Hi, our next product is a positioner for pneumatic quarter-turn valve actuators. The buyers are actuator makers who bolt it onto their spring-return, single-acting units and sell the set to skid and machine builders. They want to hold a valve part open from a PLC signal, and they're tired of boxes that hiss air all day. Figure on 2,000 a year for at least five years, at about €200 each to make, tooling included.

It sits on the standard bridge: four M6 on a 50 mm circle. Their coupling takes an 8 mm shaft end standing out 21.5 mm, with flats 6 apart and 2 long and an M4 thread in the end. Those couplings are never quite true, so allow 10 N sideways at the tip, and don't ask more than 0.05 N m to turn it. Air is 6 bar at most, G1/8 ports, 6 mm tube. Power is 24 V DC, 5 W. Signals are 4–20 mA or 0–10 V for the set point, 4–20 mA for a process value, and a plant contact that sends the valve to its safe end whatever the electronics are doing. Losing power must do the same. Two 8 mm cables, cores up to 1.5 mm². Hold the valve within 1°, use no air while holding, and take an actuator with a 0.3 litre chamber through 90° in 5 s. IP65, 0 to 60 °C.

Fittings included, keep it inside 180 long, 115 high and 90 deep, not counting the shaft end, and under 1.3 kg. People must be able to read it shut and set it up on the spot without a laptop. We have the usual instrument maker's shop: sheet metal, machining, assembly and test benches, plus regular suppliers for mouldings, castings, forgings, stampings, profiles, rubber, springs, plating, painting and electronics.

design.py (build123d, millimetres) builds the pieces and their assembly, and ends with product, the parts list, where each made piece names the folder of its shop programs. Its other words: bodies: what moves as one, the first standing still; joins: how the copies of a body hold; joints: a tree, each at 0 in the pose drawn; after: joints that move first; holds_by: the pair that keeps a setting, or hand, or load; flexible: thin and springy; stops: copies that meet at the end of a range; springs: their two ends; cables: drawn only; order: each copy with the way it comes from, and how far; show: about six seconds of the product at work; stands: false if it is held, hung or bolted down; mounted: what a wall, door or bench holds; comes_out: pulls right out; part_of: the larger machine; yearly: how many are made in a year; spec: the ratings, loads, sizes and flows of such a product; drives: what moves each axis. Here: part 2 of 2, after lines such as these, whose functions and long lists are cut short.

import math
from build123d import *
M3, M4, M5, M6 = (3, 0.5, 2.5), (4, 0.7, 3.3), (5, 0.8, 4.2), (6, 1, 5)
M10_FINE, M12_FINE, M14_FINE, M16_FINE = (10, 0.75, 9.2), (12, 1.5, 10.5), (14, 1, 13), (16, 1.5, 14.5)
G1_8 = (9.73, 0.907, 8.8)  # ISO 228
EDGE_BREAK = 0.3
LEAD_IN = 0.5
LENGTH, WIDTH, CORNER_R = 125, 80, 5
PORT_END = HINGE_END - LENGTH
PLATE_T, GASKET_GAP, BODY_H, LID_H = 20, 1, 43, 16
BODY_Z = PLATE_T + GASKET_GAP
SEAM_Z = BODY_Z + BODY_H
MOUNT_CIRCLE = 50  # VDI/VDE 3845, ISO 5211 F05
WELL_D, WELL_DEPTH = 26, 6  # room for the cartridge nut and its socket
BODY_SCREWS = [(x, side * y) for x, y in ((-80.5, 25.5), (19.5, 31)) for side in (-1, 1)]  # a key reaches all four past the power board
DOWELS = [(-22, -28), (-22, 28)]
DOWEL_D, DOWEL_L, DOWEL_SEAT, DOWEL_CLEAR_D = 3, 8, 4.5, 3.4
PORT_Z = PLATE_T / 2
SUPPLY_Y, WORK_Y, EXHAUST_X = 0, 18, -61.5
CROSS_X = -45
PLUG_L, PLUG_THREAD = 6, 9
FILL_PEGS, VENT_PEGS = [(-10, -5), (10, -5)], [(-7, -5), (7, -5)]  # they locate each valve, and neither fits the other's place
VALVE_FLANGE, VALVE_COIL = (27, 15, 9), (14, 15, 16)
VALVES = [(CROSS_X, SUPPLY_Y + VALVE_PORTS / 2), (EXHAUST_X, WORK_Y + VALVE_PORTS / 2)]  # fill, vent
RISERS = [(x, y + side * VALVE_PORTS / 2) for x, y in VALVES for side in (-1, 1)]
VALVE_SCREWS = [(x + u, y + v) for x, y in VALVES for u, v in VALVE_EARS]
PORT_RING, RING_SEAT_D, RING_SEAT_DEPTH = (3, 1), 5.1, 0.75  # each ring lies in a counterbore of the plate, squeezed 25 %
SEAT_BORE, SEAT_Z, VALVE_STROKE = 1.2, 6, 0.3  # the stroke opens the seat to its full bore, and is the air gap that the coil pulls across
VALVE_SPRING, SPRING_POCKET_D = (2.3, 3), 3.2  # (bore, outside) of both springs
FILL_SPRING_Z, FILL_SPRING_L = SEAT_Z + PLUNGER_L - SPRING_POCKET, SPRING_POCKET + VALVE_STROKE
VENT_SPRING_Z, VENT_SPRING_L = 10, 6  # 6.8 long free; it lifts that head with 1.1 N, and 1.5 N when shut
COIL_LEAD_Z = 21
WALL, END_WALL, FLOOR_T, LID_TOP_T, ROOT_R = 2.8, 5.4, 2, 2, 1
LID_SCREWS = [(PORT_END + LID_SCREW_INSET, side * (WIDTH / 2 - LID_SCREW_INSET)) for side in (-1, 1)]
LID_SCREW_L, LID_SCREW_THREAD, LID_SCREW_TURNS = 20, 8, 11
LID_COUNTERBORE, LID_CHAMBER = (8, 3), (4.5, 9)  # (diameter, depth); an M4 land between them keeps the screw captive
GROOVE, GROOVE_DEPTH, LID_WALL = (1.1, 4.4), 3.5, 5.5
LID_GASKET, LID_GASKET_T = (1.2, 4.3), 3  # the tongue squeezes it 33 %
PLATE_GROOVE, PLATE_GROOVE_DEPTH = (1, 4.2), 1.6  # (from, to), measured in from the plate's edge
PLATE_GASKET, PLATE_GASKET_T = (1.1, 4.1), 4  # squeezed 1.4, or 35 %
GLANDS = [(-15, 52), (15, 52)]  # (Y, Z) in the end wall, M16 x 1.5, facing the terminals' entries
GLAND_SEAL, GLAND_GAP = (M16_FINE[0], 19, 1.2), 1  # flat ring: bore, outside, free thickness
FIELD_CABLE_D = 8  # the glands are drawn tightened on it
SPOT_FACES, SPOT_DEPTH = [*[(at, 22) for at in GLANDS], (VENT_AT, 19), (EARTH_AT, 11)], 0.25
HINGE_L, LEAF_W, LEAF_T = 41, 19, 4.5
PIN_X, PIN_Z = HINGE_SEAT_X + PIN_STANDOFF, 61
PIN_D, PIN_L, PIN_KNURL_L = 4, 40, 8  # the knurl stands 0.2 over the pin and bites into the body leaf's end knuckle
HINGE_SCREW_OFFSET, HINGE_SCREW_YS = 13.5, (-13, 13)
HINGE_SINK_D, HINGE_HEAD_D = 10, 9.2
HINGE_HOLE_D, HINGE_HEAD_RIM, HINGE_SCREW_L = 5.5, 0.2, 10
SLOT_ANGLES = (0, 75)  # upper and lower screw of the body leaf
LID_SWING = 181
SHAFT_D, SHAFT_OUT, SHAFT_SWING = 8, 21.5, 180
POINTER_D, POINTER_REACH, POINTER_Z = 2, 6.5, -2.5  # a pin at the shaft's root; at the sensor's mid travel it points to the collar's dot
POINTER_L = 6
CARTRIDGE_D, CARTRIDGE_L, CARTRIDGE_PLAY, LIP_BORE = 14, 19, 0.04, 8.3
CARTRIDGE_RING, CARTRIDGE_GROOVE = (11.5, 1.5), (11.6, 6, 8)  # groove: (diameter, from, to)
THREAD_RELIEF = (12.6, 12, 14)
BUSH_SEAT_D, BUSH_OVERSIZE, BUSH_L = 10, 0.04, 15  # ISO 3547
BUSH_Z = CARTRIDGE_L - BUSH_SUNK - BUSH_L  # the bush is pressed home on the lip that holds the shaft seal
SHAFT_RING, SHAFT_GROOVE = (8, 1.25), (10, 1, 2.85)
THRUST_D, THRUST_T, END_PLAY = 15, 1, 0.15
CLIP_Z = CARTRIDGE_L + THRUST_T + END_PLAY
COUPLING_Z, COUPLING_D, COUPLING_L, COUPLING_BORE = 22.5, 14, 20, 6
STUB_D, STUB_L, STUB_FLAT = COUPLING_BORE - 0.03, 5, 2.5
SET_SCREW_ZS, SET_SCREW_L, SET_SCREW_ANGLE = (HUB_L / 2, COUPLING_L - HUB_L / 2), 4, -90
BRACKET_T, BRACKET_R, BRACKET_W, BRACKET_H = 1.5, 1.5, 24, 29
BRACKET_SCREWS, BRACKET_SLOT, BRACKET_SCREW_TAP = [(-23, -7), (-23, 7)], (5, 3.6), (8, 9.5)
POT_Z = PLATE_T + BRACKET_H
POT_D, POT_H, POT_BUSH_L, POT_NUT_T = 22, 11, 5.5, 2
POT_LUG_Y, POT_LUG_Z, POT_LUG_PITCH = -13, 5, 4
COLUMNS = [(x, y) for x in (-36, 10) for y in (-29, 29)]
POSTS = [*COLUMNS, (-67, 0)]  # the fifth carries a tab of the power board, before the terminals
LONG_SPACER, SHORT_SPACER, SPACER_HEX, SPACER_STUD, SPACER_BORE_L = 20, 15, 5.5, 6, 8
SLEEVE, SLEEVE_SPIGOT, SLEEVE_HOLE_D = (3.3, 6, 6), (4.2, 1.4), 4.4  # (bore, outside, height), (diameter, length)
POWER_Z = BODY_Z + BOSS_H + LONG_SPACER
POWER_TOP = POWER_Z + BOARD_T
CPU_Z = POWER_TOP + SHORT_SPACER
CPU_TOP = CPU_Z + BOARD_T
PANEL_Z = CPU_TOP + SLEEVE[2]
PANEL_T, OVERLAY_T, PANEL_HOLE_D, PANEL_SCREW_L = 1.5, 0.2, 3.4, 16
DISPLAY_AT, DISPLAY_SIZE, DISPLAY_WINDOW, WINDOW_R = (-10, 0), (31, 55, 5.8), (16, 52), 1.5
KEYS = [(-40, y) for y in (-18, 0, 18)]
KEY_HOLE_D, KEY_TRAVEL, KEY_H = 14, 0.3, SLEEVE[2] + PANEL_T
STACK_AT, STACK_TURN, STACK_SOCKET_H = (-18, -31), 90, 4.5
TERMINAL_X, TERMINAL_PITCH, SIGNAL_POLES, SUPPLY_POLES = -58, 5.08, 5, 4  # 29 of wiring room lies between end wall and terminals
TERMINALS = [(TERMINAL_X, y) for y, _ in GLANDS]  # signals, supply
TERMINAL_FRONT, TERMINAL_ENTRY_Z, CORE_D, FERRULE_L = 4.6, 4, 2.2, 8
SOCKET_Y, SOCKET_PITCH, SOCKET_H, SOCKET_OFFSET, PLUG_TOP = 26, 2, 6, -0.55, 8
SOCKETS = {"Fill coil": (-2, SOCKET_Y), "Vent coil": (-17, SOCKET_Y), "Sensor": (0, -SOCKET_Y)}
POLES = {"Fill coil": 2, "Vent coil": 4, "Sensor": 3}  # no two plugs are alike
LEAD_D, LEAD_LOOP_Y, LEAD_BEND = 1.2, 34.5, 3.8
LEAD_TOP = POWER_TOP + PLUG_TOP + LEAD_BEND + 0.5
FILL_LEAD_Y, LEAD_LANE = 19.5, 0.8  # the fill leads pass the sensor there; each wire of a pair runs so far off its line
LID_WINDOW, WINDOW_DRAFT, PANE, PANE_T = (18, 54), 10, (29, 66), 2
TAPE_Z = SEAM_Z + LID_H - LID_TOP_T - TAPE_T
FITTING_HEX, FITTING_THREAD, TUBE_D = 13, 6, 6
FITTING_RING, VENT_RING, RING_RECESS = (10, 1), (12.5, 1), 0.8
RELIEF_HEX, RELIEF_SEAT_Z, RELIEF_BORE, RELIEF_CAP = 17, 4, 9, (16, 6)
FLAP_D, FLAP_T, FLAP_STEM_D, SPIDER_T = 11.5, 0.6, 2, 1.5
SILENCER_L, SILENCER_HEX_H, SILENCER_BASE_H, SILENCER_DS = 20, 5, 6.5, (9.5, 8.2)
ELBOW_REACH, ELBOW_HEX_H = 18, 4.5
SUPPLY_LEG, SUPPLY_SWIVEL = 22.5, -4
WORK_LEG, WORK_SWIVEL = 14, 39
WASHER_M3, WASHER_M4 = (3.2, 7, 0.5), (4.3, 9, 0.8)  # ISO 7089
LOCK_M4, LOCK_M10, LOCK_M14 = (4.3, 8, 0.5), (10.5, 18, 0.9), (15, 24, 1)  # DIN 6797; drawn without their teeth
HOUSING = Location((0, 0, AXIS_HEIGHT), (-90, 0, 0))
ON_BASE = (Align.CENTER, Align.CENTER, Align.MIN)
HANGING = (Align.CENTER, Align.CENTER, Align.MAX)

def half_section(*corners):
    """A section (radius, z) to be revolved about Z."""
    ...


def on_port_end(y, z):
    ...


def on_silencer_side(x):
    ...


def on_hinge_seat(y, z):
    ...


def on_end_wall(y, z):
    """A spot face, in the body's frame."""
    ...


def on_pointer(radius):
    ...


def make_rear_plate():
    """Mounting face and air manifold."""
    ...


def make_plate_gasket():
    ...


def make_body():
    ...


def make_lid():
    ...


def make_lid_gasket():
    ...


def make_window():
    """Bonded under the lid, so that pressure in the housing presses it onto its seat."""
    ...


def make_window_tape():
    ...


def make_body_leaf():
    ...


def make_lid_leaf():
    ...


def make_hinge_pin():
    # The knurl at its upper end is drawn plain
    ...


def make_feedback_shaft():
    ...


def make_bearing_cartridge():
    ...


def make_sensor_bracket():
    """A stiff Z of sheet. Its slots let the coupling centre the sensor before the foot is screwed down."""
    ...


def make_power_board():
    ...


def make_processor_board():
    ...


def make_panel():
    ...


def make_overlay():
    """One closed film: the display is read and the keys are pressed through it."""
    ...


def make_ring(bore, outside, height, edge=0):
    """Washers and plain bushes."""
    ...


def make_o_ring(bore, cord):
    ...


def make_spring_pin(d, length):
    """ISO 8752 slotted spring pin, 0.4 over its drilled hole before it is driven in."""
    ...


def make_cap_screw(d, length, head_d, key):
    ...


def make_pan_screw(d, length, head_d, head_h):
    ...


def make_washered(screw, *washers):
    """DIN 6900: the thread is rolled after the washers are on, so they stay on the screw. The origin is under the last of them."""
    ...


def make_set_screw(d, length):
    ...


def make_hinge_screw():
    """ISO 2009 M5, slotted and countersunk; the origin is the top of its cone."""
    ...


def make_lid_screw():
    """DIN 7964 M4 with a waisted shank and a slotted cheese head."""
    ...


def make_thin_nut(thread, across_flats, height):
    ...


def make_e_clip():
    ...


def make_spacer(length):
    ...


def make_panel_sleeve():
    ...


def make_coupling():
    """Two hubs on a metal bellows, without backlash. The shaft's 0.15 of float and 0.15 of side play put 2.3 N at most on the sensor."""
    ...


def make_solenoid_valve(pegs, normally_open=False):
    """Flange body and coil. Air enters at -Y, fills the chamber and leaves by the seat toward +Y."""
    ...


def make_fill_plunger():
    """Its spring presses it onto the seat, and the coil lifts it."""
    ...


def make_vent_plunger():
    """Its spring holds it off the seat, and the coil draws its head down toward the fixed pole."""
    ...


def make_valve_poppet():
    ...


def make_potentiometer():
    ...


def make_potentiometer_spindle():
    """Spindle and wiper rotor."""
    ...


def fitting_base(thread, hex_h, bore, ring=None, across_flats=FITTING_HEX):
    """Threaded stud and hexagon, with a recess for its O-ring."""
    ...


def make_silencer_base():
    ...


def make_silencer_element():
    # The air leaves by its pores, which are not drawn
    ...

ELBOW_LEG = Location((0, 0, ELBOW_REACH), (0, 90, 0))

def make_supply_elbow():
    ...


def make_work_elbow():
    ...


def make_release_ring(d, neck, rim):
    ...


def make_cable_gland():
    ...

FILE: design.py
def make_relief_vent():
    """A check valve. Its 43 mm2 pass the 200 Nl/min of an open supply riser at 0.15 bar, which is 135 N on the lid."""
    cap_d, cap_h = RELIEF_CAP
    with BuildPart() as vent:
        add(fitting_base(M12_FINE, RELIEF_SEAT_Z, RELIEF_BORE, VENT_RING, RELIEF_HEX))
        with Locations((0, 0, RELIEF_SEAT_Z)):
            # Splash cap with four outlets
            Cylinder(cap_d / 2, cap_h, align=ON_BASE)
            Cylinder(cap_d / 2 - 1, cap_h - 1.5, align=ON_BASE, mode=Mode.SUBTRACT)
            with PolarLocations(cap_d / 2, 4):
                Box(4, 6, 3, align=ON_BASE, mode=Mode.SUBTRACT)
            # Bridge that holds the flap's stem
            Box(RELIEF_BORE + 1, FLAP_STEM_D, SPIDER_T, align=HANGING)
            Cylinder(FLAP_STEM_D / 2 + 0.7, SPIDER_T, align=HANGING)
            Cylinder(FLAP_STEM_D / 2, SPIDER_T, align=HANGING, mode=Mode.SUBTRACT)
        fillet(vent.edges().sort_by(Axis.Z)[-1], 1)
    return vent.part


def make_relief_flap():
    stem = FLAP_STEM_D / 2
    with BuildPart() as flap:
        revolve(half_section((0, 2 * FLAP_T), (stem, 2 * FLAP_T), (FLAP_D / 2, FLAP_T), (FLAP_D / 2, 0), (stem, 0), (stem, -SPIDER_T), (stem + 0.5, -SPIDER_T),
                             (stem / 2, -2 * SPIDER_T), (0, -2 * SPIDER_T)), Axis.Z)
    return flap.part


def make_terminal_block(poles):
    """Wires enter from -Y; the origin is the middle of the row of pins."""
    with BuildPart() as block:
        with BuildSketch(Plane.YZ):
            Polygon((-TERMINAL_FRONT, 0), (5.2, 0), (5.2, 8), (3, 13.8), (-3, 13.8), (-TERMINAL_FRONT, 8), align=None)
        extrude(amount=poles * TERMINAL_PITCH / 2, both=True)
        with GridLocations(TERMINAL_PITCH, 0, poles, 1):
            with Locations((0, -TERMINAL_FRONT, TERMINAL_ENTRY_Z)):
                Box(3, 4, 3.4, mode=Mode.SUBTRACT)
            with Locations((0, 0, 13.8)):
                Cylinder(1.9, 1.5, align=HANGING, mode=Mode.SUBTRACT)
                Box(0.7, 3.4, 2.3, align=HANGING, mode=Mode.SUBTRACT)
    return block.part


def make_plug(poles, grip=0.04):
    """JST PH crimp housing with its key, in its socket's frame: the leads leave upward."""
    width = poles * SOCKET_PITCH
    with BuildPart() as plug:
        with Locations((0, SOCKET_OFFSET, PLUG_TOP)):
            Box(width + 0.6 + grip, 3.4 + grip, 6.8, align=HANGING)
            Box(1.2, 2.25, 6.8, align=(Align.CENTER, Align.MIN, Align.MAX))
            Box(width + 1.8, 4.5, 1, align=HANGING)
    return plug.part


def make_socket(poles):
    """JST PH top-entry header; the origin is the middle of the row of pins."""
    with BuildPart() as socket:
        with Locations((0, SOCKET_OFFSET)):
            Box(poles * SOCKET_PITCH + 1.9, 4.5, SOCKET_H, align=ON_BASE)
        add(make_plug(poles, grip=0), mode=Mode.SUBTRACT)
    return socket.part


def make_stack_header():
    with BuildPart() as header:
        with Locations((0, 0, 0), (0, 0, SHORT_SPACER - STACK_SOCKET_H - 2.5)):
            Box(4, 10, 2, align=ON_BASE)
        with GridLocations(2, 2, 2, 5):
            Box(0.5, 0.5, SHORT_SPACER - 1.5, align=ON_BASE)
    return header.part


def make_stack_socket():
    """Hangs under the processor board."""
    with BuildPart() as socket:
        Box(4, 10, STACK_SOCKET_H, align=HANGING)
        with Locations((0, 0, -SHORT_SPACER)):
            add(make_stack_header(), mode=Mode.SUBTRACT)
    return socket.part


def make_display():
    with BuildPart() as display:
        Box(*DISPLAY_SIZE[:2], DISPLAY_SIZE[2] - 2, align=ON_BASE)
        Box(DISPLAY_SIZE[0] - 7, *DISPLAY_SIZE[1:], align=ON_BASE)
    return display.part


def make_key_switch():
    with BuildPart() as switch:
        Box(12, 12, 3.6, align=ON_BASE)
        revolve(half_section((0, 1.5 - KEY_TRAVEL), (4.5, 1.5 - KEY_TRAVEL), (4.5, 2.5), (3.5, 2.5), (3.5, 3.6), (0, 3.6)), Axis.Z, mode=Mode.SUBTRACT)
    return switch.part


def make_key_button():
    with BuildPart() as button:
        revolve(half_section((0, 1.5), (4.45, 1.5), (4.45, 2.5), (3.45, 2.5), (3.45, KEY_H - 0.5), (1, KEY_H), (0, KEY_H)), Axis.Z)
    return button.part


# ---------------------------------------------------------------- places

def at(x=0, y=0, z=0, turn=0):
    return HOUSING * Location((x, y, z), (0, 0, turn))


def spot(x, y, z):
    """A point of the housing in the product's frame."""
    return [round(v, 4) for v in at(x, y, z).position]


def way(x, y, z):
    """A direction of the housing in the product's frame."""
    return [x, z, -y]


TO_HINGE, TO_PORTS, TO_SILENCER, TO_TOP, TO_LID, TO_REAR = way(1, 0, 0), way(-1, 0, 0), way(0, 1, 0), way(0, -1, 0), way(0, 0, 1), way(0, 0, -1)

if __name__ == "__main__":
    port_ring, dowel, poppet = make_o_ring(*PORT_RING), make_spring_pin(DOWEL_D, DOWEL_L), make_valve_poppet()
    body_screw, bracket_screw = make_washered(make_cap_screw(4, 10, 7, 3), LOCK_M4), make_washered(make_cap_screw(3, 8, 5.5, 2.5), WASHER_M3)
    valve_screw, set_screw, panel_screw = make_cap_screw(3, 14, 5.5, 2.5), make_set_screw(3, SET_SCREW_L), make_pan_screw(3, PANEL_SCREW_L, 5.6, 2.4)
    hinge_screw, lid_screw, gland, gland_seal = make_hinge_screw(), make_lid_screw(), make_cable_gland(), make_ring(*GLAND_SEAL)
    long_spacer, short_spacer, sleeve = make_spacer(LONG_SPACER), make_spacer(SHORT_SPACER), make_panel_sleeve()
    key_switch, key_button, fitting_ring = make_key_switch(), make_key_button(), make_o_ring(*FITTING_RING)

    fill, vent = [at(x, y, PLATE_T) for x, y in VALVES]
    supply_port = HOUSING * on_port_end(SUPPLY_Y, PORT_Z) * Rot(0, 0, -SUPPLY_SWIVEL)
    work_port = HOUSING * on_port_end(WORK_Y, PORT_Z) * Rot(0, 0, -WORK_SWIVEL)
    exhaust_port = HOUSING * on_silencer_side(EXHAUST_X) * Rot(0, 0, 30)
    *gland_faces, vent_face, earth_face = [at(z=BODY_Z) * on_end_wall(*place) for place, _ in SPOT_FACES]
    head_seat = LEAF_T - (HINGE_SINK_D - HINGE_HEAD_D) / 2
    hinge_screws = [HOUSING * on_hinge_seat(y, PIN_Z + side * HINGE_SCREW_OFFSET) * Location((0, 0, head_seat), (0, 0, angle))
                    for side in (-1, 1) for y, angle in zip(HINGE_SCREW_YS, SLOT_ANGLES)]
    set_screws = [at(z=COUPLING_Z + z, turn=SET_SCREW_ANGLE) * Location((STUB_FLAT + SET_SCREW_L, 0, 0), (0, 90, 0)) for z in SET_SCREW_ZS]

    assembly = Compound(children=[
        at() * make_rear_plate(),  # Rear plate-1
        HOUSING * on_silencer_side(CROSS_X) * Pos(0, 0, -LEAD_IN) * make_set_screw(5, PLUG_L),  # Gallery plug-1
        *[at(x, y, PLATE_T - DOWEL_SEAT) * dowel for x, y in DOWELS],  # Dowel
        at() * make_bearing_cartridge(),  # Bearing cartridge-1
        at(z=BUSH_Z) * make_ring(SHAFT_D, BUSH_SEAT_D + BUSH_OVERSIZE, BUSH_L, EDGE_BREAK),  # Shaft bush-1
        at(z=sum(SHAFT_GROOVE[1:]) / 2) * make_o_ring(*SHAFT_RING),  # Shaft O-ring-1
        at(z=sum(CARTRIDGE_GROOVE[1:]) / 2) * make_o_ring(*CARTRIDGE_RING),  # Cartridge O-ring-1
        at(z=PLATE_T - WELL_DEPTH) * make_ring(*LOCK_M14),  # Cartridge lock washer-1
        at(z=PLATE_T - WELL_DEPTH + LOCK_M14[2]) * make_thin_nut(M14_FINE, 17, 3.5),  # Cartridge nut-1
        at() * make_feedback_shaft(),  # Feedback shaft-1
        HOUSING * on_pointer(POINTER_REACH - POINTER_L) * make_spring_pin(POINTER_D, POINTER_L),  # Pointer pin-1
        at(z=CARTRIDGE_L) * make_ring(8.2, THRUST_D, THRUST_T),  # Thrust washer-1
        at(z=CLIP_Z, turn=180) * make_e_clip(),  # E-clip-1
        at(z=COUPLING_Z, turn=SET_SCREW_ANGLE) * make_coupling(),  # Coupling-1
        *[place * set_screw for place in set_screws],  # Set screw
        at(z=PLATE_T) * make_sensor_bracket(),  # Sensor bracket-1
        *[at(x, y, PLATE_T + BRACKET_T) * bracket_screw for x, y in BRACKET_SCREWS],  # Bracket screw
        at(z=POT_Z) * make_potentiometer(),  # Potentiometer-1
        at(z=POT_Z, turn=SET_SCREW_ANGLE) * make_potentiometer_spindle(),  # Potentiometer spindle-1
        at(z=POT_Z - BRACKET_T - LOCK_M10[2]) * make_ring(*LOCK_M10),  # Potentiometer lock washer-1
        at(z=POT_Z - BRACKET_T - LOCK_M10[2] - POT_NUT_T) * make_thin_nut(M10_FINE, 13, POT_NUT_T),  # Potentiometer nut-1
        *[at(x, y, PLATE_T - RING_SEAT_DEPTH / 2) * port_ring for x, y in RISERS],  # Port O-ring
        fill * make_solenoid_valve(FILL_PEGS),  # Fill solenoid valve-1
        fill * Pos(0, 0, SEAT_Z) * make_fill_plunger(),  # Fill valve plunger-1
        fill * Pos(0, 0, SEAT_Z) * poppet,  # Fill valve poppet-1
        fill * Pos(0, 0, FILL_SPRING_Z) * make_ring(*VALVE_SPRING, FILL_SPRING_L),  # Fill valve spring-1
        vent * make_solenoid_valve(VENT_PEGS, normally_open=True),  # Vent solenoid valve-1
        vent * Pos(0, 0, SEAT_Z + VALVE_STROKE) * make_vent_plunger(),  # Vent valve plunger-1
        vent * Pos(0, 0, SEAT_Z + VALVE_STROKE) * poppet,  # Vent valve poppet-1
        vent * Pos(0, 0, VENT_SPRING_Z) * make_ring(*VALVE_SPRING, VENT_SPRING_L),  # Vent valve spring-1
        *[at(x, y, PLATE_T + VALVE_FLANGE[2]) * valve_screw for x, y in VALVE_SCREWS],  # Valve screw
        at(z=(PLATE_T - PLATE_GROOVE_DEPTH + BODY_Z - PLATE_GASKET_T) / 2) * make_plate_gasket(),  # Plate gasket-1
        at(z=BODY_Z) * make_body(),  # Body-1
        *[at(x, y, BODY_Z + FLOOR_T) * body_screw for x, y in BODY_SCREWS],  # Body screw
        *[face * Pos(0, 0, (GLAND_GAP - GLAND_SEAL[2]) / 2) * gland_seal for face in gland_faces],  # Gland seal
        *[face * Pos(0, 0, GLAND_GAP) * gland for face in gland_faces],  # Cable gland
        vent_face * make_relief_vent(),  # Relief vent-1
        vent_face * Pos(0, 0, RELIEF_SEAT_Z) * make_relief_flap(),  # Relief flap-1
        vent_face * Pos(0, 0, RING_RECESS / 2) * make_o_ring(*VENT_RING),  # Vent O-ring-1
        earth_face * make_washered(make_pan_screw(4, 8, 8, 3.1), LOCK_M4, WASHER_M4),  # Earth screw-1
        *[at(x, y, POWER_Z - LONG_SPACER) * long_spacer for x, y in POSTS],  # Long spacer
        at(z=POWER_Z) * make_power_board(),  # Power board-1
        at(*TERMINALS[0], POWER_TOP, -90) * make_terminal_block(SIGNAL_POLES),  # Signal terminal block-1
        at(*TERMINALS[1], POWER_TOP, -90) * make_terminal_block(SUPPLY_POLES),  # Supply terminal block-1
        at(*SOCKETS["Fill coil"], POWER_TOP) * make_socket(POLES["Fill coil"]),  # Fill coil socket-1
        at(*SOCKETS["Fill coil"], POWER_TOP) * make_plug(POLES["Fill coil"]),  # Fill coil plug-1
        at(*SOCKETS["Vent coil"], POWER_TOP) * make_socket(POLES["Vent coil"]),  # Vent coil socket-1
        at(*SOCKETS["Vent coil"], POWER_TOP) * make_plug(POLES["Vent coil"]),  # Vent coil plug-1
        at(*SOCKETS["Sensor"], POWER_TOP) * make_socket(POLES["Sensor"]),  # Sensor socket-1
        at(*SOCKETS["Sensor"], POWER_TOP) * make_plug(POLES["Sensor"]),  # Sensor plug-1
        at(*STACK_AT, POWER_TOP, STACK_TURN) * make_stack_header(),  # Stack header-1
        at(*POSTS[-1], POWER_TOP) * make_pan_screw(3, 6, 5.6, 2.4),  # Board screw-1
        *[at(x, y, POWER_TOP) * short_spacer for x, y in COLUMNS],  # Short spacer
        at(z=CPU_Z) * make_processor_board(),  # Processor board-1
        at(*STACK_AT, CPU_Z, STACK_TURN) * make_stack_socket(),  # Stack socket-1
        *[at(x, y, CPU_TOP) * sleeve for x, y in COLUMNS],  # Panel sleeve
        at(*DISPLAY_AT, CPU_TOP) * make_display(),  # Display-1
        *[at(x, y, CPU_TOP) * key_switch for x, y in KEYS],  # Key switch
        *[at(x, y, CPU_TOP) * key_button for x, y in KEYS],  # Key button
        at(z=PANEL_Z) * make_panel(),  # Panel-1
        at(z=PANEL_Z + PANEL_T) * make_overlay(),  # Overlay-1
        *[at(x, y, PANEL_Z + PANEL_T + OVERLAY_T) * panel_screw for x, y in COLUMNS],  # Panel screw
        at(z=SEAM_Z) * make_lid(),  # Lid-1
        at(z=SEAM_Z + GROOVE_DEPTH - LID_GASKET_T) * make_lid_gasket(),  # Lid gasket-1
        at(*DISPLAY_AT, TAPE_Z) * make_window_tape(),  # Window tape-1
        at(*DISPLAY_AT, TAPE_Z - PANE_T) * make_window(),  # Window-1
        *[at(x, y, SEAM_Z + LID_H - LID_COUNTERBORE[1]) * lid_screw for x, y in LID_SCREWS],  # Lid screw
        HOUSING * Plane((PIN_X, 0, PIN_Z), x_dir=(0, 0, -1), z_dir=(0, -1, 0)).location * make_body_leaf(),  # Body leaf-1
        HOUSING * Plane((PIN_X, 0, PIN_Z), x_dir=(0, 0, 1), z_dir=(0, 1, 0)).location * make_lid_leaf(),  # Lid leaf-1
        at(PIN_X, PIN_L / 2, PIN_Z) * Rot(90, 0, 0) * make_hinge_pin(),  # Hinge pin-1
        *[place * hinge_screw for place in hinge_screws],  # Hinge screw
        *[port * Pos(0, 0, RING_RECESS / 2) * fitting_ring for port in (supply_port, work_port)],  # Fitting O-ring
        supply_port * make_supply_elbow(),  # Supply elbow-1
        supply_port * ELBOW_LEG * Pos(0, 0, SUPPLY_LEG) * make_release_ring(9, 0.6, 1.4),  # Supply release ring-1
        work_port * make_work_elbow(),  # Work elbow-1
        work_port * ELBOW_LEG * Pos(0, 0, WORK_LEG) * make_release_ring(10, 1.4, 1.6),  # Work release ring-1
        exhaust_port * make_silencer_base(),  # Silencer base-1
        exhaust_port * Pos(0, 0, SILENCER_BASE_H) * make_silencer_element(),  # Silencer element-1
    ])


# ---------------------------------------------------------------- product

def copies(name, last, first=1):
    return [f"{name}-{k}" for k in range(first, last + 1)]


def thread_on(thread, start, end, male=True):
    return {"male": male, "d": thread[0], "pitch": thread[1], "from": [0, 0, start], "to": [0, 0, end]}


def spacer_piece(length):
    return {"bought": f"hexagon spacer M3 x {length}, male-female", "material": "brass", "finish": "brass",
            "threads": [thread_on(M3, 0, -SPACER_STUD), thread_on(M3, length, length - SPACER_BORE_L, male=False)]}


def stainless_piece(standard):
    """Screws are A2 and the clip is spring grade 1.4310, so that damp doesn't eat them where they lie on brass or stainless."""
    return {"bought": standard, "material": "stainless steel", "finish": "stainless steel"}


def lock_washer_piece(sizes):
    return {"bought": "toothed lock washer DIN 6797, {} x {} x {}".format(*sizes), "material": "stainless steel", "finish": "stainless steel"}


def washered_piece(name, thread, reach):
    return {"bought": f"{name}, DIN 6900, A2", "material": "stainless steel", "finish": "stainless steel", "threads": [thread_on(thread, 0, -reach)]}


def valve_pieces(side, unit, plunger_grams):
    return {f"{side} solenoid valve": {"bought": unit, "finish": "black plastic", "grams": 26},
            f"{side} valve plunger": {"bought": unit, "material": "stainless steel", "finish": "stainless steel", "grams": plunger_grams},
            f"{side} valve poppet": {"bought": unit, "material": "rubber NBR", "finish": "black rubber"},
            f"{side} valve spring": {"bought": unit, "material": "stainless steel", "finish": "stainless steel", "grams": 0.1}}


def put(names, direction, travel=70):
    return {"put": [names] if isinstance(names, str) else names, "from": direction, "travel": travel}


def lead(colour, socket, pin, *corners):
    """A wire from a coil or sensor lug, round its corners, and in a loop down into its plug; pin counts pitches from the plug's middle."""
    x, y = SOCKETS[socket][0] + pin * SOCKET_PITCH, SOCKETS[socket][1]
    points = [Vector(p) for p in (*corners, (x, y, LEAD_TOP), (x, y, POWER_TOP + PLUG_TOP))]
    through = []
    for a, b in zip(points, points[1:]):
        along = (b - a).normalized()
        start, end = a + along * LEAD_BEND * (a is not points[0]), b - along * LEAD_BEND * (b is not points[-1])
        straight = [start, end] if (end - start).length > LEAD_D else [end if b is points[-1] else start]
        through += [["housing", spot(*p), way(*(round(v, 3) for v in along))] for p in straight]
    return {"d": LEAD_D, "finish": f"{colour} plastic", "through": through}


def coil_leads(socket, valve, run_y):
    """Two wires that lie slack under the power board and rise through its notch."""
    z, wires = PLATE_T + COIL_LEAD_Z, []
    for side, colour in ((-1, "red"), (1, "black")):
        x0, x1, y = valve[0] + side * SOCKET_PITCH / 2, SOCKETS[socket][0] + side * SOCKET_PITCH / 2, run_y - side * LEAD_LANE
        run = [(x0, valve[1] + VALVE_COIL[1] / 2, z), (x0, y, z), (x1, y, z)] + [(x1, LEAD_LOOP_Y, z)] * (run_y < LEAD_LOOP_Y)
        wires.append(lead(colour, socket, side / 2, *run, (*run[-1][:2], LEAD_TOP)))
    return wires


def sensor_lead(colour, pin):
    x, y, z = pin * POT_LUG_PITCH, POT_LUG_Y - LEAD_BEND, POT_Z + POT_LUG_Z
    return lead(colour, "Sensor", pin, (x, POT_LUG_Y, z), (x, y, z), (x, y, LEAD_TOP))

def field_cable(gland, poles):
    """The end of a field cable: its sheath in the gland, its cores fanned out and led straight into the terminal block."""
    (y, z), face, sheath_end = gland, TERMINAL_X - TERMINAL_FRONT, PORT_END + 7
    cables = [{"d": FIELD_CABLE_D, "finish": "grey plastic", "through": [["housing", spot(x, y, z), TO_HINGE] for x in (PORT_END - 26, sheath_end)]}]
    for k, colour in enumerate(("white", "black", "blue", "brown", "grey")[:poles]):
        place = k - (poles - 1) / 2
        cables.append({"d": CORE_D, "finish": f"{colour} plastic", "through": [
            ["housing", spot(sheath_end, y + place * CORE_D / 2, z + (-1) ** k * CORE_D / 2), TO_HINGE],
            *[["housing", spot(x, y + place * TERMINAL_PITCH, POWER_TOP + TERMINAL_ENTRY_Z), TO_HINGE] for x in (face - FERRULE_L, face + 2)]]})
    return cables


VALVE_UNIT = "2/2 flange solenoid valve, normally {}, DN 1.2, 0-8 bar, 24 V 2 W, continuous duty, with leads"
RELIEF_UNIT = "screw-in pressure relief check valve M12 x 1.5 with umbrella flap, opens at 30 mbar, IP67"
POT_UNIT = "conductive plastic potentiometer 5 kOhm, 22 mm, 340 deg track, no stop"
KEY_UNIT = "tactile key switch 12 x 12 with steel dome and round stem, 1.6 N, 24 V 50 mA"
# The elbows swivel and their release rings slide; both are drawn fixed
SUPPLY_UNIT = "swivel push-in elbow G1/8 for 6 mm tube, long, with sealing ring, 10 bar"
WORK_UNIT = "swivel push-in elbow G1/8 for 6 mm tube, compact, with sealing ring, 10 bar"
SILENCER_UNIT = "porous sintered bronze silencer G1/8"
VALVE_NAMES, KEY_NAMES, SCREW_NAMES = ("fill valve", "vent valve"), ("mode key", "up key", "down key"), ("upper lid screw", "lower lid screw")
SCREWS_UNDONE = {name: 360 * LID_SCREW_TURNS for name in SCREW_NAMES}
VALVE_SIDES = ("Fill", "Vent")
POWER_PARTS = ["Signal terminal block-1", "Supply terminal block-1", *[f"{name} socket-1" for name in SOCKETS], "Stack header-1"]
CASTING_PAINT = "#77797e paint"  # a powder coat, masked at the threads and the earth face
SPONGE = "foam"  # closed-cell chloroprene sponge, self-adhesive on one side

product = {
    "name": "Digital electropneumatic valve positioner",
    "yearly": 2000,
    "pieces": {
        "Rear plate": {"folder": "rear_plate", "material": "aluminium 6061-T6", "finish": "#6b7185 anodised aluminium"},
        "Plate gasket": {"folder": "plate_gasket", "material": SPONGE, "finish": "black rubber"},
        "Body": {"folder": "body", "material": "aluminium A380", "finish": CASTING_PAINT},
        "Lid": {"folder": "lid", "material": "aluminium A380", "finish": CASTING_PAINT},
        "Lid gasket": {"folder": "lid_gasket", "material": SPONGE, "finish": "black rubber"},
        "Window": {"folder": "window", "material": "PC", "finish": "clear"},
        "Window tape": {"folder": "window_tape", "material": "foam", "finish": "black rubber"},  # double-sided acrylic foam tape
        "Body leaf": {"folder": "body_leaf", "material": "aluminium 6063-T6", "finish": "#303236 anodised aluminium"},
        "Lid leaf": {"folder": "lid_leaf", "material": "aluminium 6063-T6", "finish": "#303236 anodised aluminium"},
        "Hinge pin": {"folder": "hinge_pin", "material": "stainless steel 303", "finish": "stainless steel"},
        "Feedback shaft": {"folder": "feedback_shaft", "material": "stainless steel 303", "finish": "stainless steel"},
        "Bearing cartridge": {"folder": "bearing_cartridge", "material": "brass C360", "finish": "nickel",
                              "threads": [thread_on(M14_FINE, THREAD_RELIEF[2], CARTRIDGE_L)]},
        "Sensor bracket": {"folder": "sensor_bracket", "material": "stainless steel 304", "finish": "stainless steel"},
        "Power board": {"folder": "power_board", "material": "FR4", "finish": "green plastic"},
        "Processor board": {"folder": "processor_board", "material": "FR4", "finish": "green plastic"},
        "Panel": {"folder": "panel", "material": "aluminium 5052-H32", "finish": "aluminium"},
        "Overlay": {"folder": "overlay", "material": "PET", "finish": "clear", "flexible": True},
        "Gallery plug": {"bought": f"ISO4026 M5x{PLUG_L}", "finish": "stainless steel"},
        "Dowel": {"bought": f"slotted spring pin ISO 8752 {DOWEL_D} x {DOWEL_L}", "material": "stainless steel", "finish": "stainless steel"},
        "Pointer pin": {"bought": f"slotted spring pin ISO 8752 {POINTER_D} x {POINTER_L}", "material": "stainless steel", "finish": "stainless steel"},
        "Shaft bush": {"bought": f"PTFE-lined bronze plain bush {SHAFT_D} x {BUSH_SEAT_D} x {BUSH_L}", "material": "bronze", "finish": "bronze"},
        "Shaft O-ring": {"bought": "ORING {}x{}".format(*SHAFT_RING), "material": "rubber NBR"},
        "Cartridge O-ring": {"bought": "ORING {}x{}".format(*CARTRIDGE_RING), "material": "rubber NBR"},
        "Port O-ring": {"bought": "ORING {}x{}".format(*PORT_RING), "material": "rubber NBR"},
        "Fitting O-ring": {"bought": "ORING {}x{}".format(*FITTING_RING), "material": "rubber NBR"},
        "Vent O-ring": {"bought": "ORING {}x{}".format(*VENT_RING), "material": "rubber NBR"},
        "Cartridge nut": {"bought": "thin brass panel nut M14 x 1, 17 across flats", "material": "brass", "finish": "brass",
                          "threads": [thread_on(M14_FINE, 0, 3.5, male=False)]},
        "Potentiometer lock washer": lock_washer_piece(LOCK_M10),
        "Cartridge lock washer": lock_washer_piece(LOCK_M14),
        "Thrust washer": {"bought": "POM thrust washer 8.2 x 15 x 1", "material": "acetal (POM)", "finish": "white plastic"},
        "E-clip": stainless_piece("DIN6799 6"),
        "Coupling": {"bought": "miniature metal bellows coupling 15 x 20, bores 6, 10 N/mm along and 15 N/mm across", "finish": "stainless steel", "grams": 6,
                     "threads": [{"male": False, "d": M3[0], "pitch": M3[1], "from": [COUPLING_D / 2, 0, z], "to": [COUPLING_BORE / 2, 0, z]} for z in SET_SCREW_ZS]},
        "Set screw": stainless_piece(f"ISO4026 M3x{SET_SCREW_L}"),
        "Bracket screw": washered_piece("socket cap screw M3 x 8 with captive washer", M3, 8 - WASHER_M3[2]),
        "Potentiometer": {"bought": POT_UNIT, "finish": "#27478f plastic", "grams": 14, "threads": [thread_on(M10_FINE, 0, -POT_BUSH_L)]},
        "Potentiometer spindle": {"bought": POT_UNIT, "material": "stainless steel", "finish": "stainless steel", "grams": 4},
        "Potentiometer nut": {"bought": "thin brass panel nut M10 x 0.75, 13 across flats", "material": "brass", "finish": "nickel",
                              "threads": [thread_on(M10_FINE, 0, POT_NUT_T, male=False)]},
        **valve_pieces("Fill", VALVE_UNIT.format("closed"), 2.1),
        **valve_pieces("Vent", VALVE_UNIT.format("open"), 3),
        "Valve screw": stainless_piece("ISO4762 M3x14"),
        "Body screw": washered_piece("socket cap screw M4 x 10 with captive toothed washer", M4, 10 - LOCK_M4[2]),
        "Cable gland": {"bought": "GLAND M16", "material": "PA6", "finish": "black plastic"},
        "Gland seal": {"bought": "flat sealing ring for cable gland M16, 16 x 19 x 1.2", "material": "rubber NBR", "finish": "black rubber"},
        "Relief vent": {"bought": RELIEF_UNIT, "material": "PA6", "finish": "black plastic", "threads": [thread_on(M12_FINE, 0, -FITTING_THREAD)]},
        "Relief flap": {"bought": RELIEF_UNIT, "material": "silicone", "finish": "black rubber"},
        "Earth screw": washered_piece("pan head screw M4 x 8 with captive toothed and plain washers", M4, 8 - LOCK_M4[2] - WASHER_M4[2]),
        "Long spacer": spacer_piece(LONG_SPACER),
        "Short spacer": spacer_piece(SHORT_SPACER),
        "Panel sleeve": {"bought": "solder-on spacer WA-SMST, bore {}, {} x {}".format(*SLEEVE), "material": "steel", "finish": "tin"},
        "Signal terminal block": {"bought": f"PCB screw terminal block MKDS 1,5/{SIGNAL_POLES}-5,08, 1.5 mm2, 17 A", "finish": "#4c9a5a plastic", "grams": 6.9},
        "Supply terminal block": {"bought": f"PCB screw terminal block MKDS 1,5/{SUPPLY_POLES}-5,08, 1.5 mm2, 17 A", "finish": "#4c9a5a plastic", "grams": 5.5},
        **{f"{name} socket": {"bought": f"JST B{n}B-PH-K connector socket, {n} poles, 2 A", "finish": "white plastic", "grams": n / 10} for name, n in POLES.items()},
        **{f"{name} plug": {"bought": f"JST PHR-{n} connector plug, {n} poles, 2 A", "finish": "white plastic", "grams": n / 20} for name, n in POLES.items()},
        "Stack header": {"bought": "board-to-board stacking pin header, 10 poles, 2 mm pitch", "finish": "black plastic", "grams": 0.6},
        "Stack socket": {"bought": "board-to-board connector socket, 10 poles, 2 mm pitch", "finish": "black plastic", "grams": 0.4},
        "Display": {"bought": "LCD text display module DOGM162, two lines of 16, 5 V", "finish": "#9db06a plastic", "grams": 12},
        "Key switch": {"bought": KEY_UNIT, "finish": "black plastic", "grams": 0.9},
        "Key button": {"bought": KEY_UNIT, "finish": "#2d5fa8 plastic", "grams": 0.6},
        "Board screw": stainless_piece("ISO7045 M3x6"),
        "Panel screw": stainless_piece(f"ISO7045 M3x{PANEL_SCREW_L}"),
        "Lid screw": {"bought": f"captive slotted screw DIN 7964 M4 x {LID_SCREW_L}, A2", "material": "stainless steel", "finish": "stainless steel",
                      "threads": [thread_on(M4, LID_SCREW_THREAD - LID_SCREW_L, -LID_SCREW_L)]},
        "Hinge screw": {"bought": f"slotted countersunk screw ISO 2009 M5 x {HINGE_SCREW_L}, A2", "material": "stainless steel",
                        "finish": "stainless steel", "threads": [thread_on(M5, (M5[0] - HINGE_HEAD_D) / 2, HINGE_HEAD_RIM - HINGE_SCREW_L)]},
        "Supply elbow": {"bought": SUPPLY_UNIT, "material": "brass", "finish": "nickel", "threads": [thread_on(G1_8, 0, -FITTING_THREAD)]},
        "Supply release ring": {"bought": SUPPLY_UNIT, "material": "acetal (POM)", "finish": "black plastic"},
        "Work elbow": {"bought": WORK_UNIT, "material": "brass", "finish": "nickel", "threads": [thread_on(G1_8, 0, -FITTING_THREAD)]},
        "Work release ring": {"bought": WORK_UNIT, "material": "acetal (POM)", "finish": "#f0362e plastic"},
        "Silencer base": {"bought": SILENCER_UNIT, "material": "brass", "finish": "brass", "threads": [thread_on(G1_8, 0, -FITTING_THREAD)]},
        "Silencer element": {"bought": SILENCER_UNIT, "material": "sintered bronze", "finish": "#8d7d4e bronze"},
    },
    "bodies": {
        "housing": ["Rear plate-1"],
        "shaft": ["Feedback shaft-1", "Pointer pin-1", "E-clip-1", "Coupling-1", *copies("Set screw", 2), "Potentiometer spindle-1"],
        "lid": ["Lid-1", "Lid gasket-1", "Window tape-1", "Window-1", "Lid leaf-1", *copies("Hinge screw", 4, 3)],
        **{name: [f"Lid screw-{k}"] for k, name in enumerate(SCREW_NAMES, 1)},
        **{name: [f"{side} valve plunger-1", f"{side} valve poppet-1"] for name, side in zip(VALVE_NAMES, VALVE_SIDES)},
        **{name: [f"Key button-{k}"] for k, name in enumerate(KEY_NAMES, 1)},
    },
    # Toothed washers lock the body screws, the earth screw and both panel nuts; those of the body screws bite through the coat and earth the plate.
    # The gallery plug goes in with anaerobic sealant; spacers, set screws and the screws of hinge, valves and bracket with medium thread locker.
    "joins": [
        ["Shaft bush-1", "Bearing cartridge-1", "press"],
        ["Pointer pin-1", "Feedback shaft-1", "press"],
        *[[dowel, "Rear plate-1", "press"] for dowel in copies("Dowel", 2)],
        ["Hinge pin-1", "Body leaf-1", "press"],
        ["Plate gasket-1", "Rear plate-1", "glue"],
        ["Lid gasket-1", "Lid-1", "glue"],
        ["Window tape-1", "Lid-1", "glue"],
        ["Window-1", "Window tape-1", "glue"],
        ["Overlay-1", "Panel-1", "glue"],
        *[[part, "Power board-1", "solder"] for part in POWER_PARTS],
        *[[part, "Processor board-1", "solder"] for part in (*copies("Key switch", 3), *copies("Panel sleeve", 4), "Display-1", "Stack socket-1")],
        # The plugs are pushed in and pulled out by hand, and held by their housings' friction lock
        *[[f"{name} plug-1", f"{name} socket-1", "press"] for name in SOCKETS],
    ],
    "joints": [
        # The shaft turns all round, and the actuator ends its travel. It is measured over SHAFT_SWING, with the pointer at the dot as the middle
        {"name": "shaft", "type": "hinge", "on": "housing", "moves": "shaft", "at": spot(0, 0, PORT_Z), "axis": TO_LID, "holds_by": "load"},
        # Its two screws hold the lid shut; open, it swings freely
        {"name": "lid", "type": "hinge", "on": "housing", "moves": "lid", "at": spot(PIN_X, 0, PIN_Z), "axis": TO_SILENCER,
         "range": [0, LID_SWING], "after": SCREWS_UNDONE, "holds_by": "hand"},
        # These screws run in the body's threads and come out of those only; they stay captive in the lid, so their joints hang on it
        *[{"name": name, "type": "screw", "comes_out": True, "on": "lid", "moves": name, "at": spot(x, y, SEAM_Z), "axis": TO_LID, "pitch": M4[1],
           "range": [0, SCREWS_UNDONE[name]]} for name, (x, y) in zip(SCREW_NAMES, LID_SCREWS)],
        # At 0 a coil is dead: the fill valve is shut and the vent valve open
        *[{"name": name, "type": "slide", "on": "housing", "moves": name, "at": spot(x, y, PLATE_T + SEAT_Z), "axis": pull,
           "range": [0, VALVE_STROKE]} for name, (x, y), pull in zip(VALVE_NAMES, VALVES, (TO_LID, TO_REAR))],
        *[{"name": name, "type": "slide", "on": "housing", "moves": name, "at": spot(x, y, CPU_TOP), "axis": TO_REAR,
           "range": [0, KEY_TRAVEL]} for name, (x, y) in zip(KEY_NAMES, KEYS)],
    ],
    "stops": [
        {"joint": "lid", "at": 0, "between": ["Lid-1", "Body-1"]},
        {"joint": "lid", "at": LID_SWING, "between": ["Lid leaf-1", "Body leaf-1"]},
        {"joint": "fill valve", "at": 0, "between": ["Fill valve poppet-1", "Fill solenoid valve-1"]},
        {"joint": "fill valve", "at": VALVE_STROKE, "between": ["Fill valve plunger-1", "Fill solenoid valve-1"]},
        {"joint": "vent valve", "at": 0, "between": ["Vent valve plunger-1", "Vent solenoid valve-1"]},
        {"joint": "vent valve", "at": VALVE_STROKE, "between": ["Vent valve poppet-1", "Vent solenoid valve-1"]},
        *[{"joint": name, "at": end, "between": [f"Key button-{k}", f"Key switch-{k}"]} for k, name in enumerate(KEY_NAMES, 1) for end in (0, KEY_TRAVEL)],
    ],
    "springs": [
        {"copy": "Fill valve spring-1", "from": ["fill valve", spot(*VALVES[0], PLATE_T + FILL_SPRING_Z)],
         "to": ["housing", spot(*VALVES[0], PLATE_T + FILL_SPRING_Z + FILL_SPRING_L)]},
        {"copy": "Vent valve spring-1", "from": ["housing", spot(*VALVES[1], PLATE_T + VENT_SPRING_Z)],
         "to": ["vent valve", spot(*VALVES[1], PLATE_T + VENT_SPRING_Z + VENT_SPRING_L)]},
    ],
    # A coil moves its plunger 0.3 mm in 5 ms: the fill coil against its spring and the air on the seat, the vent coil against its spring.
    # That spring opens the vent valve against the actuator's full pressure
    "drives": [{"joint": name, "by": [f"{side} solenoid valve-1", f"{side} valve plunger-1"], "rated": 3, "peak": 3, "speed": 60}
               for name, side in zip(VALVE_NAMES, VALVE_SIDES)],
    # Rails: +24 V, 0.2 A, from the plant by gland 2 and poles 1 and 2 of the supply terminals, through a 0.5 A resettable fuse;
    #        coil supply, 24 V, 0.17 A, from that fuse out by pole 3, through the plant's safe-position contact (or a wire link) and in by pole 4;
    #        +5 V, 20 mA, from the power board's regulator, to sensor and amplifiers and by the stacking connector to the processor board.
    # Fill coil, 83 mA: transistor Q1, two-pole plug, red and black leads. Vent coil, 83 mA: Q2, four-pole plug, red and black leads.
    # Potentiometer, 1 mA: three-pole plug, three leads, to a 12-bit input of the processor (1084 counts in 90 degrees).
    # Set point and process value: gland 1 and the signal terminals, each with a return of its own and a difference amplifier.
    # The safe-position contact is the stop: opening it cuts both coils without the processor. Then, as without the 24 V or the 5 V,
    # the fill valve springs shut, the vent valve springs open, and the actuator's spring takes it to its safe end.
    "cables": [
        *coil_leads("Fill coil", VALVES[0], FILL_LEAD_Y),
        *coil_leads("Vent coil", VALVES[1], LEAD_LOOP_Y),
        *[sensor_lead(colour, pin) for pin, colour in ((-1, "red"), (0, "yellow"), (1, "black"))],
        *field_cable(GLANDS[0], SIGNAL_POLES),
        *field_cable(GLANDS[1], SUPPLY_POLES),
    ],
    # In service, four panel screws free panel and processor board; with three plugs and four body screws out, the wired box lifts off valves and sensor
    "order": [
        {"put": ["Rear plate-1"]},
        put("Gallery plug-1", TO_SILENCER),
        put(copies("Dowel", 2), TO_LID),
        {"group": "cartridge", "steps": [{"put": ["Bearing cartridge-1"]}, put("Shaft bush-1", TO_LID), put("Shaft O-ring-1", TO_REAR),
                                         put("Cartridge O-ring-1", TO_LID)]},
        put("@cartridge", TO_REAR),
        put("Cartridge lock washer-1", TO_LID),
        put("Cartridge nut-1", TO_LID),
        {"group": "feedback", "steps": [{"put": ["Feedback shaft-1"]}, put("Pointer pin-1", TO_TOP)]},
        put("@feedback", TO_REAR),
        put("Thrust washer-1", TO_LID),
        put("E-clip-1", TO_HINGE),
        put("Coupling-1", TO_LID),
        {"group": "sensor", "steps": [{"put": ["Sensor bracket-1"]}, put(["Potentiometer-1", "Potentiometer spindle-1"], TO_LID),
                                      put("Potentiometer lock washer-1", TO_REAR), put("Potentiometer nut-1", TO_REAR)]},
        put("@sensor", TO_LID),
        put(copies("Set screw", 2), TO_TOP),
        put(copies("Bracket screw", 2), TO_LID),
        put(copies("Port O-ring", 4), TO_LID),
        *[put([f"{side} {part}-1" for part in ("solenoid valve", "valve plunger", "valve poppet", "valve spring")], TO_LID) for side in VALVE_SIDES],
        put(copies("Valve screw", 4), TO_LID),
        put("Plate gasket-1", TO_LID),
        put("Body-1", TO_LID),
        put(copies("Body screw", 4), TO_LID),
        {"group": "vent", "steps": [{"put": ["Relief vent-1", "Relief flap-1"]}, put("Vent O-ring-1", TO_HINGE)]},
        put("@vent", TO_PORTS),
        put("Earth screw-1", TO_PORTS),
        put(copies("Gland seal", 2), TO_PORTS),
        put(copies("Cable gland", 2), TO_PORTS),
        put(copies("Long spacer", 5), TO_LID),
        {"group": "power", "steps": [{"put": ["Power board-1"]}, put(POWER_PARTS, TO_LID)]},
        put("@power", TO_LID),
        put(copies("Short spacer", 4), TO_LID),
        put("Board screw-1", TO_LID),
        put([f"{name} plug-1" for name in SOCKETS], TO_LID),
        {"group": "processor", "steps": [{"put": ["Processor board-1"]}, put(copies("Panel sleeve", 4), TO_LID), put("Stack socket-1", TO_REAR), put("Display-1", TO_LID),
                                         *[put([f"Key switch-{k}", f"Key button-{k}"], TO_LID) for k in (1, 2, 3)]]},
        put("@processor", TO_LID),
        put("Panel-1", TO_LID),
        put("Overlay-1", TO_LID),
        put(copies("Panel screw", 4), TO_LID),
        {"group": "cover", "steps": [{"put": ["Lid-1"]}, put("Window tape-1", TO_REAR), put("Window-1", TO_REAR), put("Lid gasket-1", TO_REAR)]},
        put("@cover", TO_LID),
        put(copies("Lid screw", 2), TO_LID),
        # The hinge goes on once the lid is screwed down, so that it takes up the lid's seated place
        {"group": "hinge", "steps": [{"put": ["Body leaf-1"]}, put("Lid leaf-1", TO_LID), put("Hinge pin-1", TO_TOP)]},
        put("@hinge", TO_HINGE),
        put(copies("Hinge screw", 4), TO_HINGE),
        {"group": "supply", "steps": [{"put": ["Supply elbow-1", "Supply release ring-1"]}, put("Fitting O-ring-1", TO_HINGE)]},
        put("@supply", TO_PORTS),
        {"group": "work", "steps": [{"put": ["Work elbow-1", "Work release ring-1"]}, put("Fitting O-ring-2", TO_HINGE)]},
        put("@work", TO_PORTS),
        put(["Silencer base-1", "Silencer element-1"], TO_SILENCER),
    ],
    # Powered, the vent valve shuts. In manual mode the up and down keys each open a valve and the shaft follows the actuator;
    # in automatic it returns to the set point
    "show": [
        {"move": {**SCREWS_UNDONE, "vent valve": VALVE_STROKE}, "seconds": 0.7},
        {"move": {"lid": 130}, "seconds": 1},
        {"move": {"mode key": KEY_TRAVEL}, "seconds": 0.2},
        {"move": {"mode key": 0, "up key": KEY_TRAVEL, "fill valve": VALVE_STROKE}, "seconds": 0.2},
        {"move": {"shaft": SHAFT_SWING / 2}, "seconds": 0.9},
        {"move": {"up key": 0, "fill valve": 0, "down key": KEY_TRAVEL, "vent valve": 0}, "seconds": 0.2},
        {"move": {"shaft": -SHAFT_SWING / 2}, "seconds": 1.4},
        {"move": {"down key": 0, "vent valve": VALVE_STROKE, "mode key": KEY_TRAVEL}, "seconds": 0.2},
        {"move": {"mode key": 0, "fill valve": VALVE_STROKE}, "seconds": 0.2},
        {"move": {"shaft": 0, "lid": 0}, "seconds": 1},
        {"move": {"fill valve": 0}, "seconds": 0.1},
        {"move": {name: 0 for name in SCREW_NAMES}, "seconds": 0.6},
    ],
    "stands": False,
    "mounted": ["Rear plate-1"],
    "part_of": "pneumatic quarter-turn valve actuator",
    "spec": {
        "grams": 1000, "volts": 24, "watts": 5, "ip": 65,
        "mates": [["Rear plate-1", f"PCD {MOUNT_CIRCLE}"], ["Rear plate-1", "G1/8"], ["Feedback shaft-1", "M4"]],
        "loads": [{"in": "Rear plate-1", "bar": 6}, {"joint": "shaft", "newton_metres": 0.05}],
        "flows": [
            {"of": "air", "bar": 6, "in": spot(PORT_END - ELBOW_REACH, SUPPLY_Y, PORT_Z), "out": spot(PORT_END - ELBOW_REACH, WORK_Y, PORT_Z),
             "open": {"fill valve": VALVE_STROKE, "vent valve": VALVE_STROKE}, "shut": {"fill valve": 0, "vent valve": VALVE_STROKE}, "bore": 1},
            {"of": "air", "bar": 6, "in": spot(PORT_END - ELBOW_REACH, WORK_Y, PORT_Z), "out": spot(EXHAUST_X, WIDTH / 2 + SILENCER_HEX_H, PORT_Z),
             "open": {"vent valve": 0}, "shut": {"vent valve": VALVE_STROKE}, "bore": 1},
        ],
    },
}
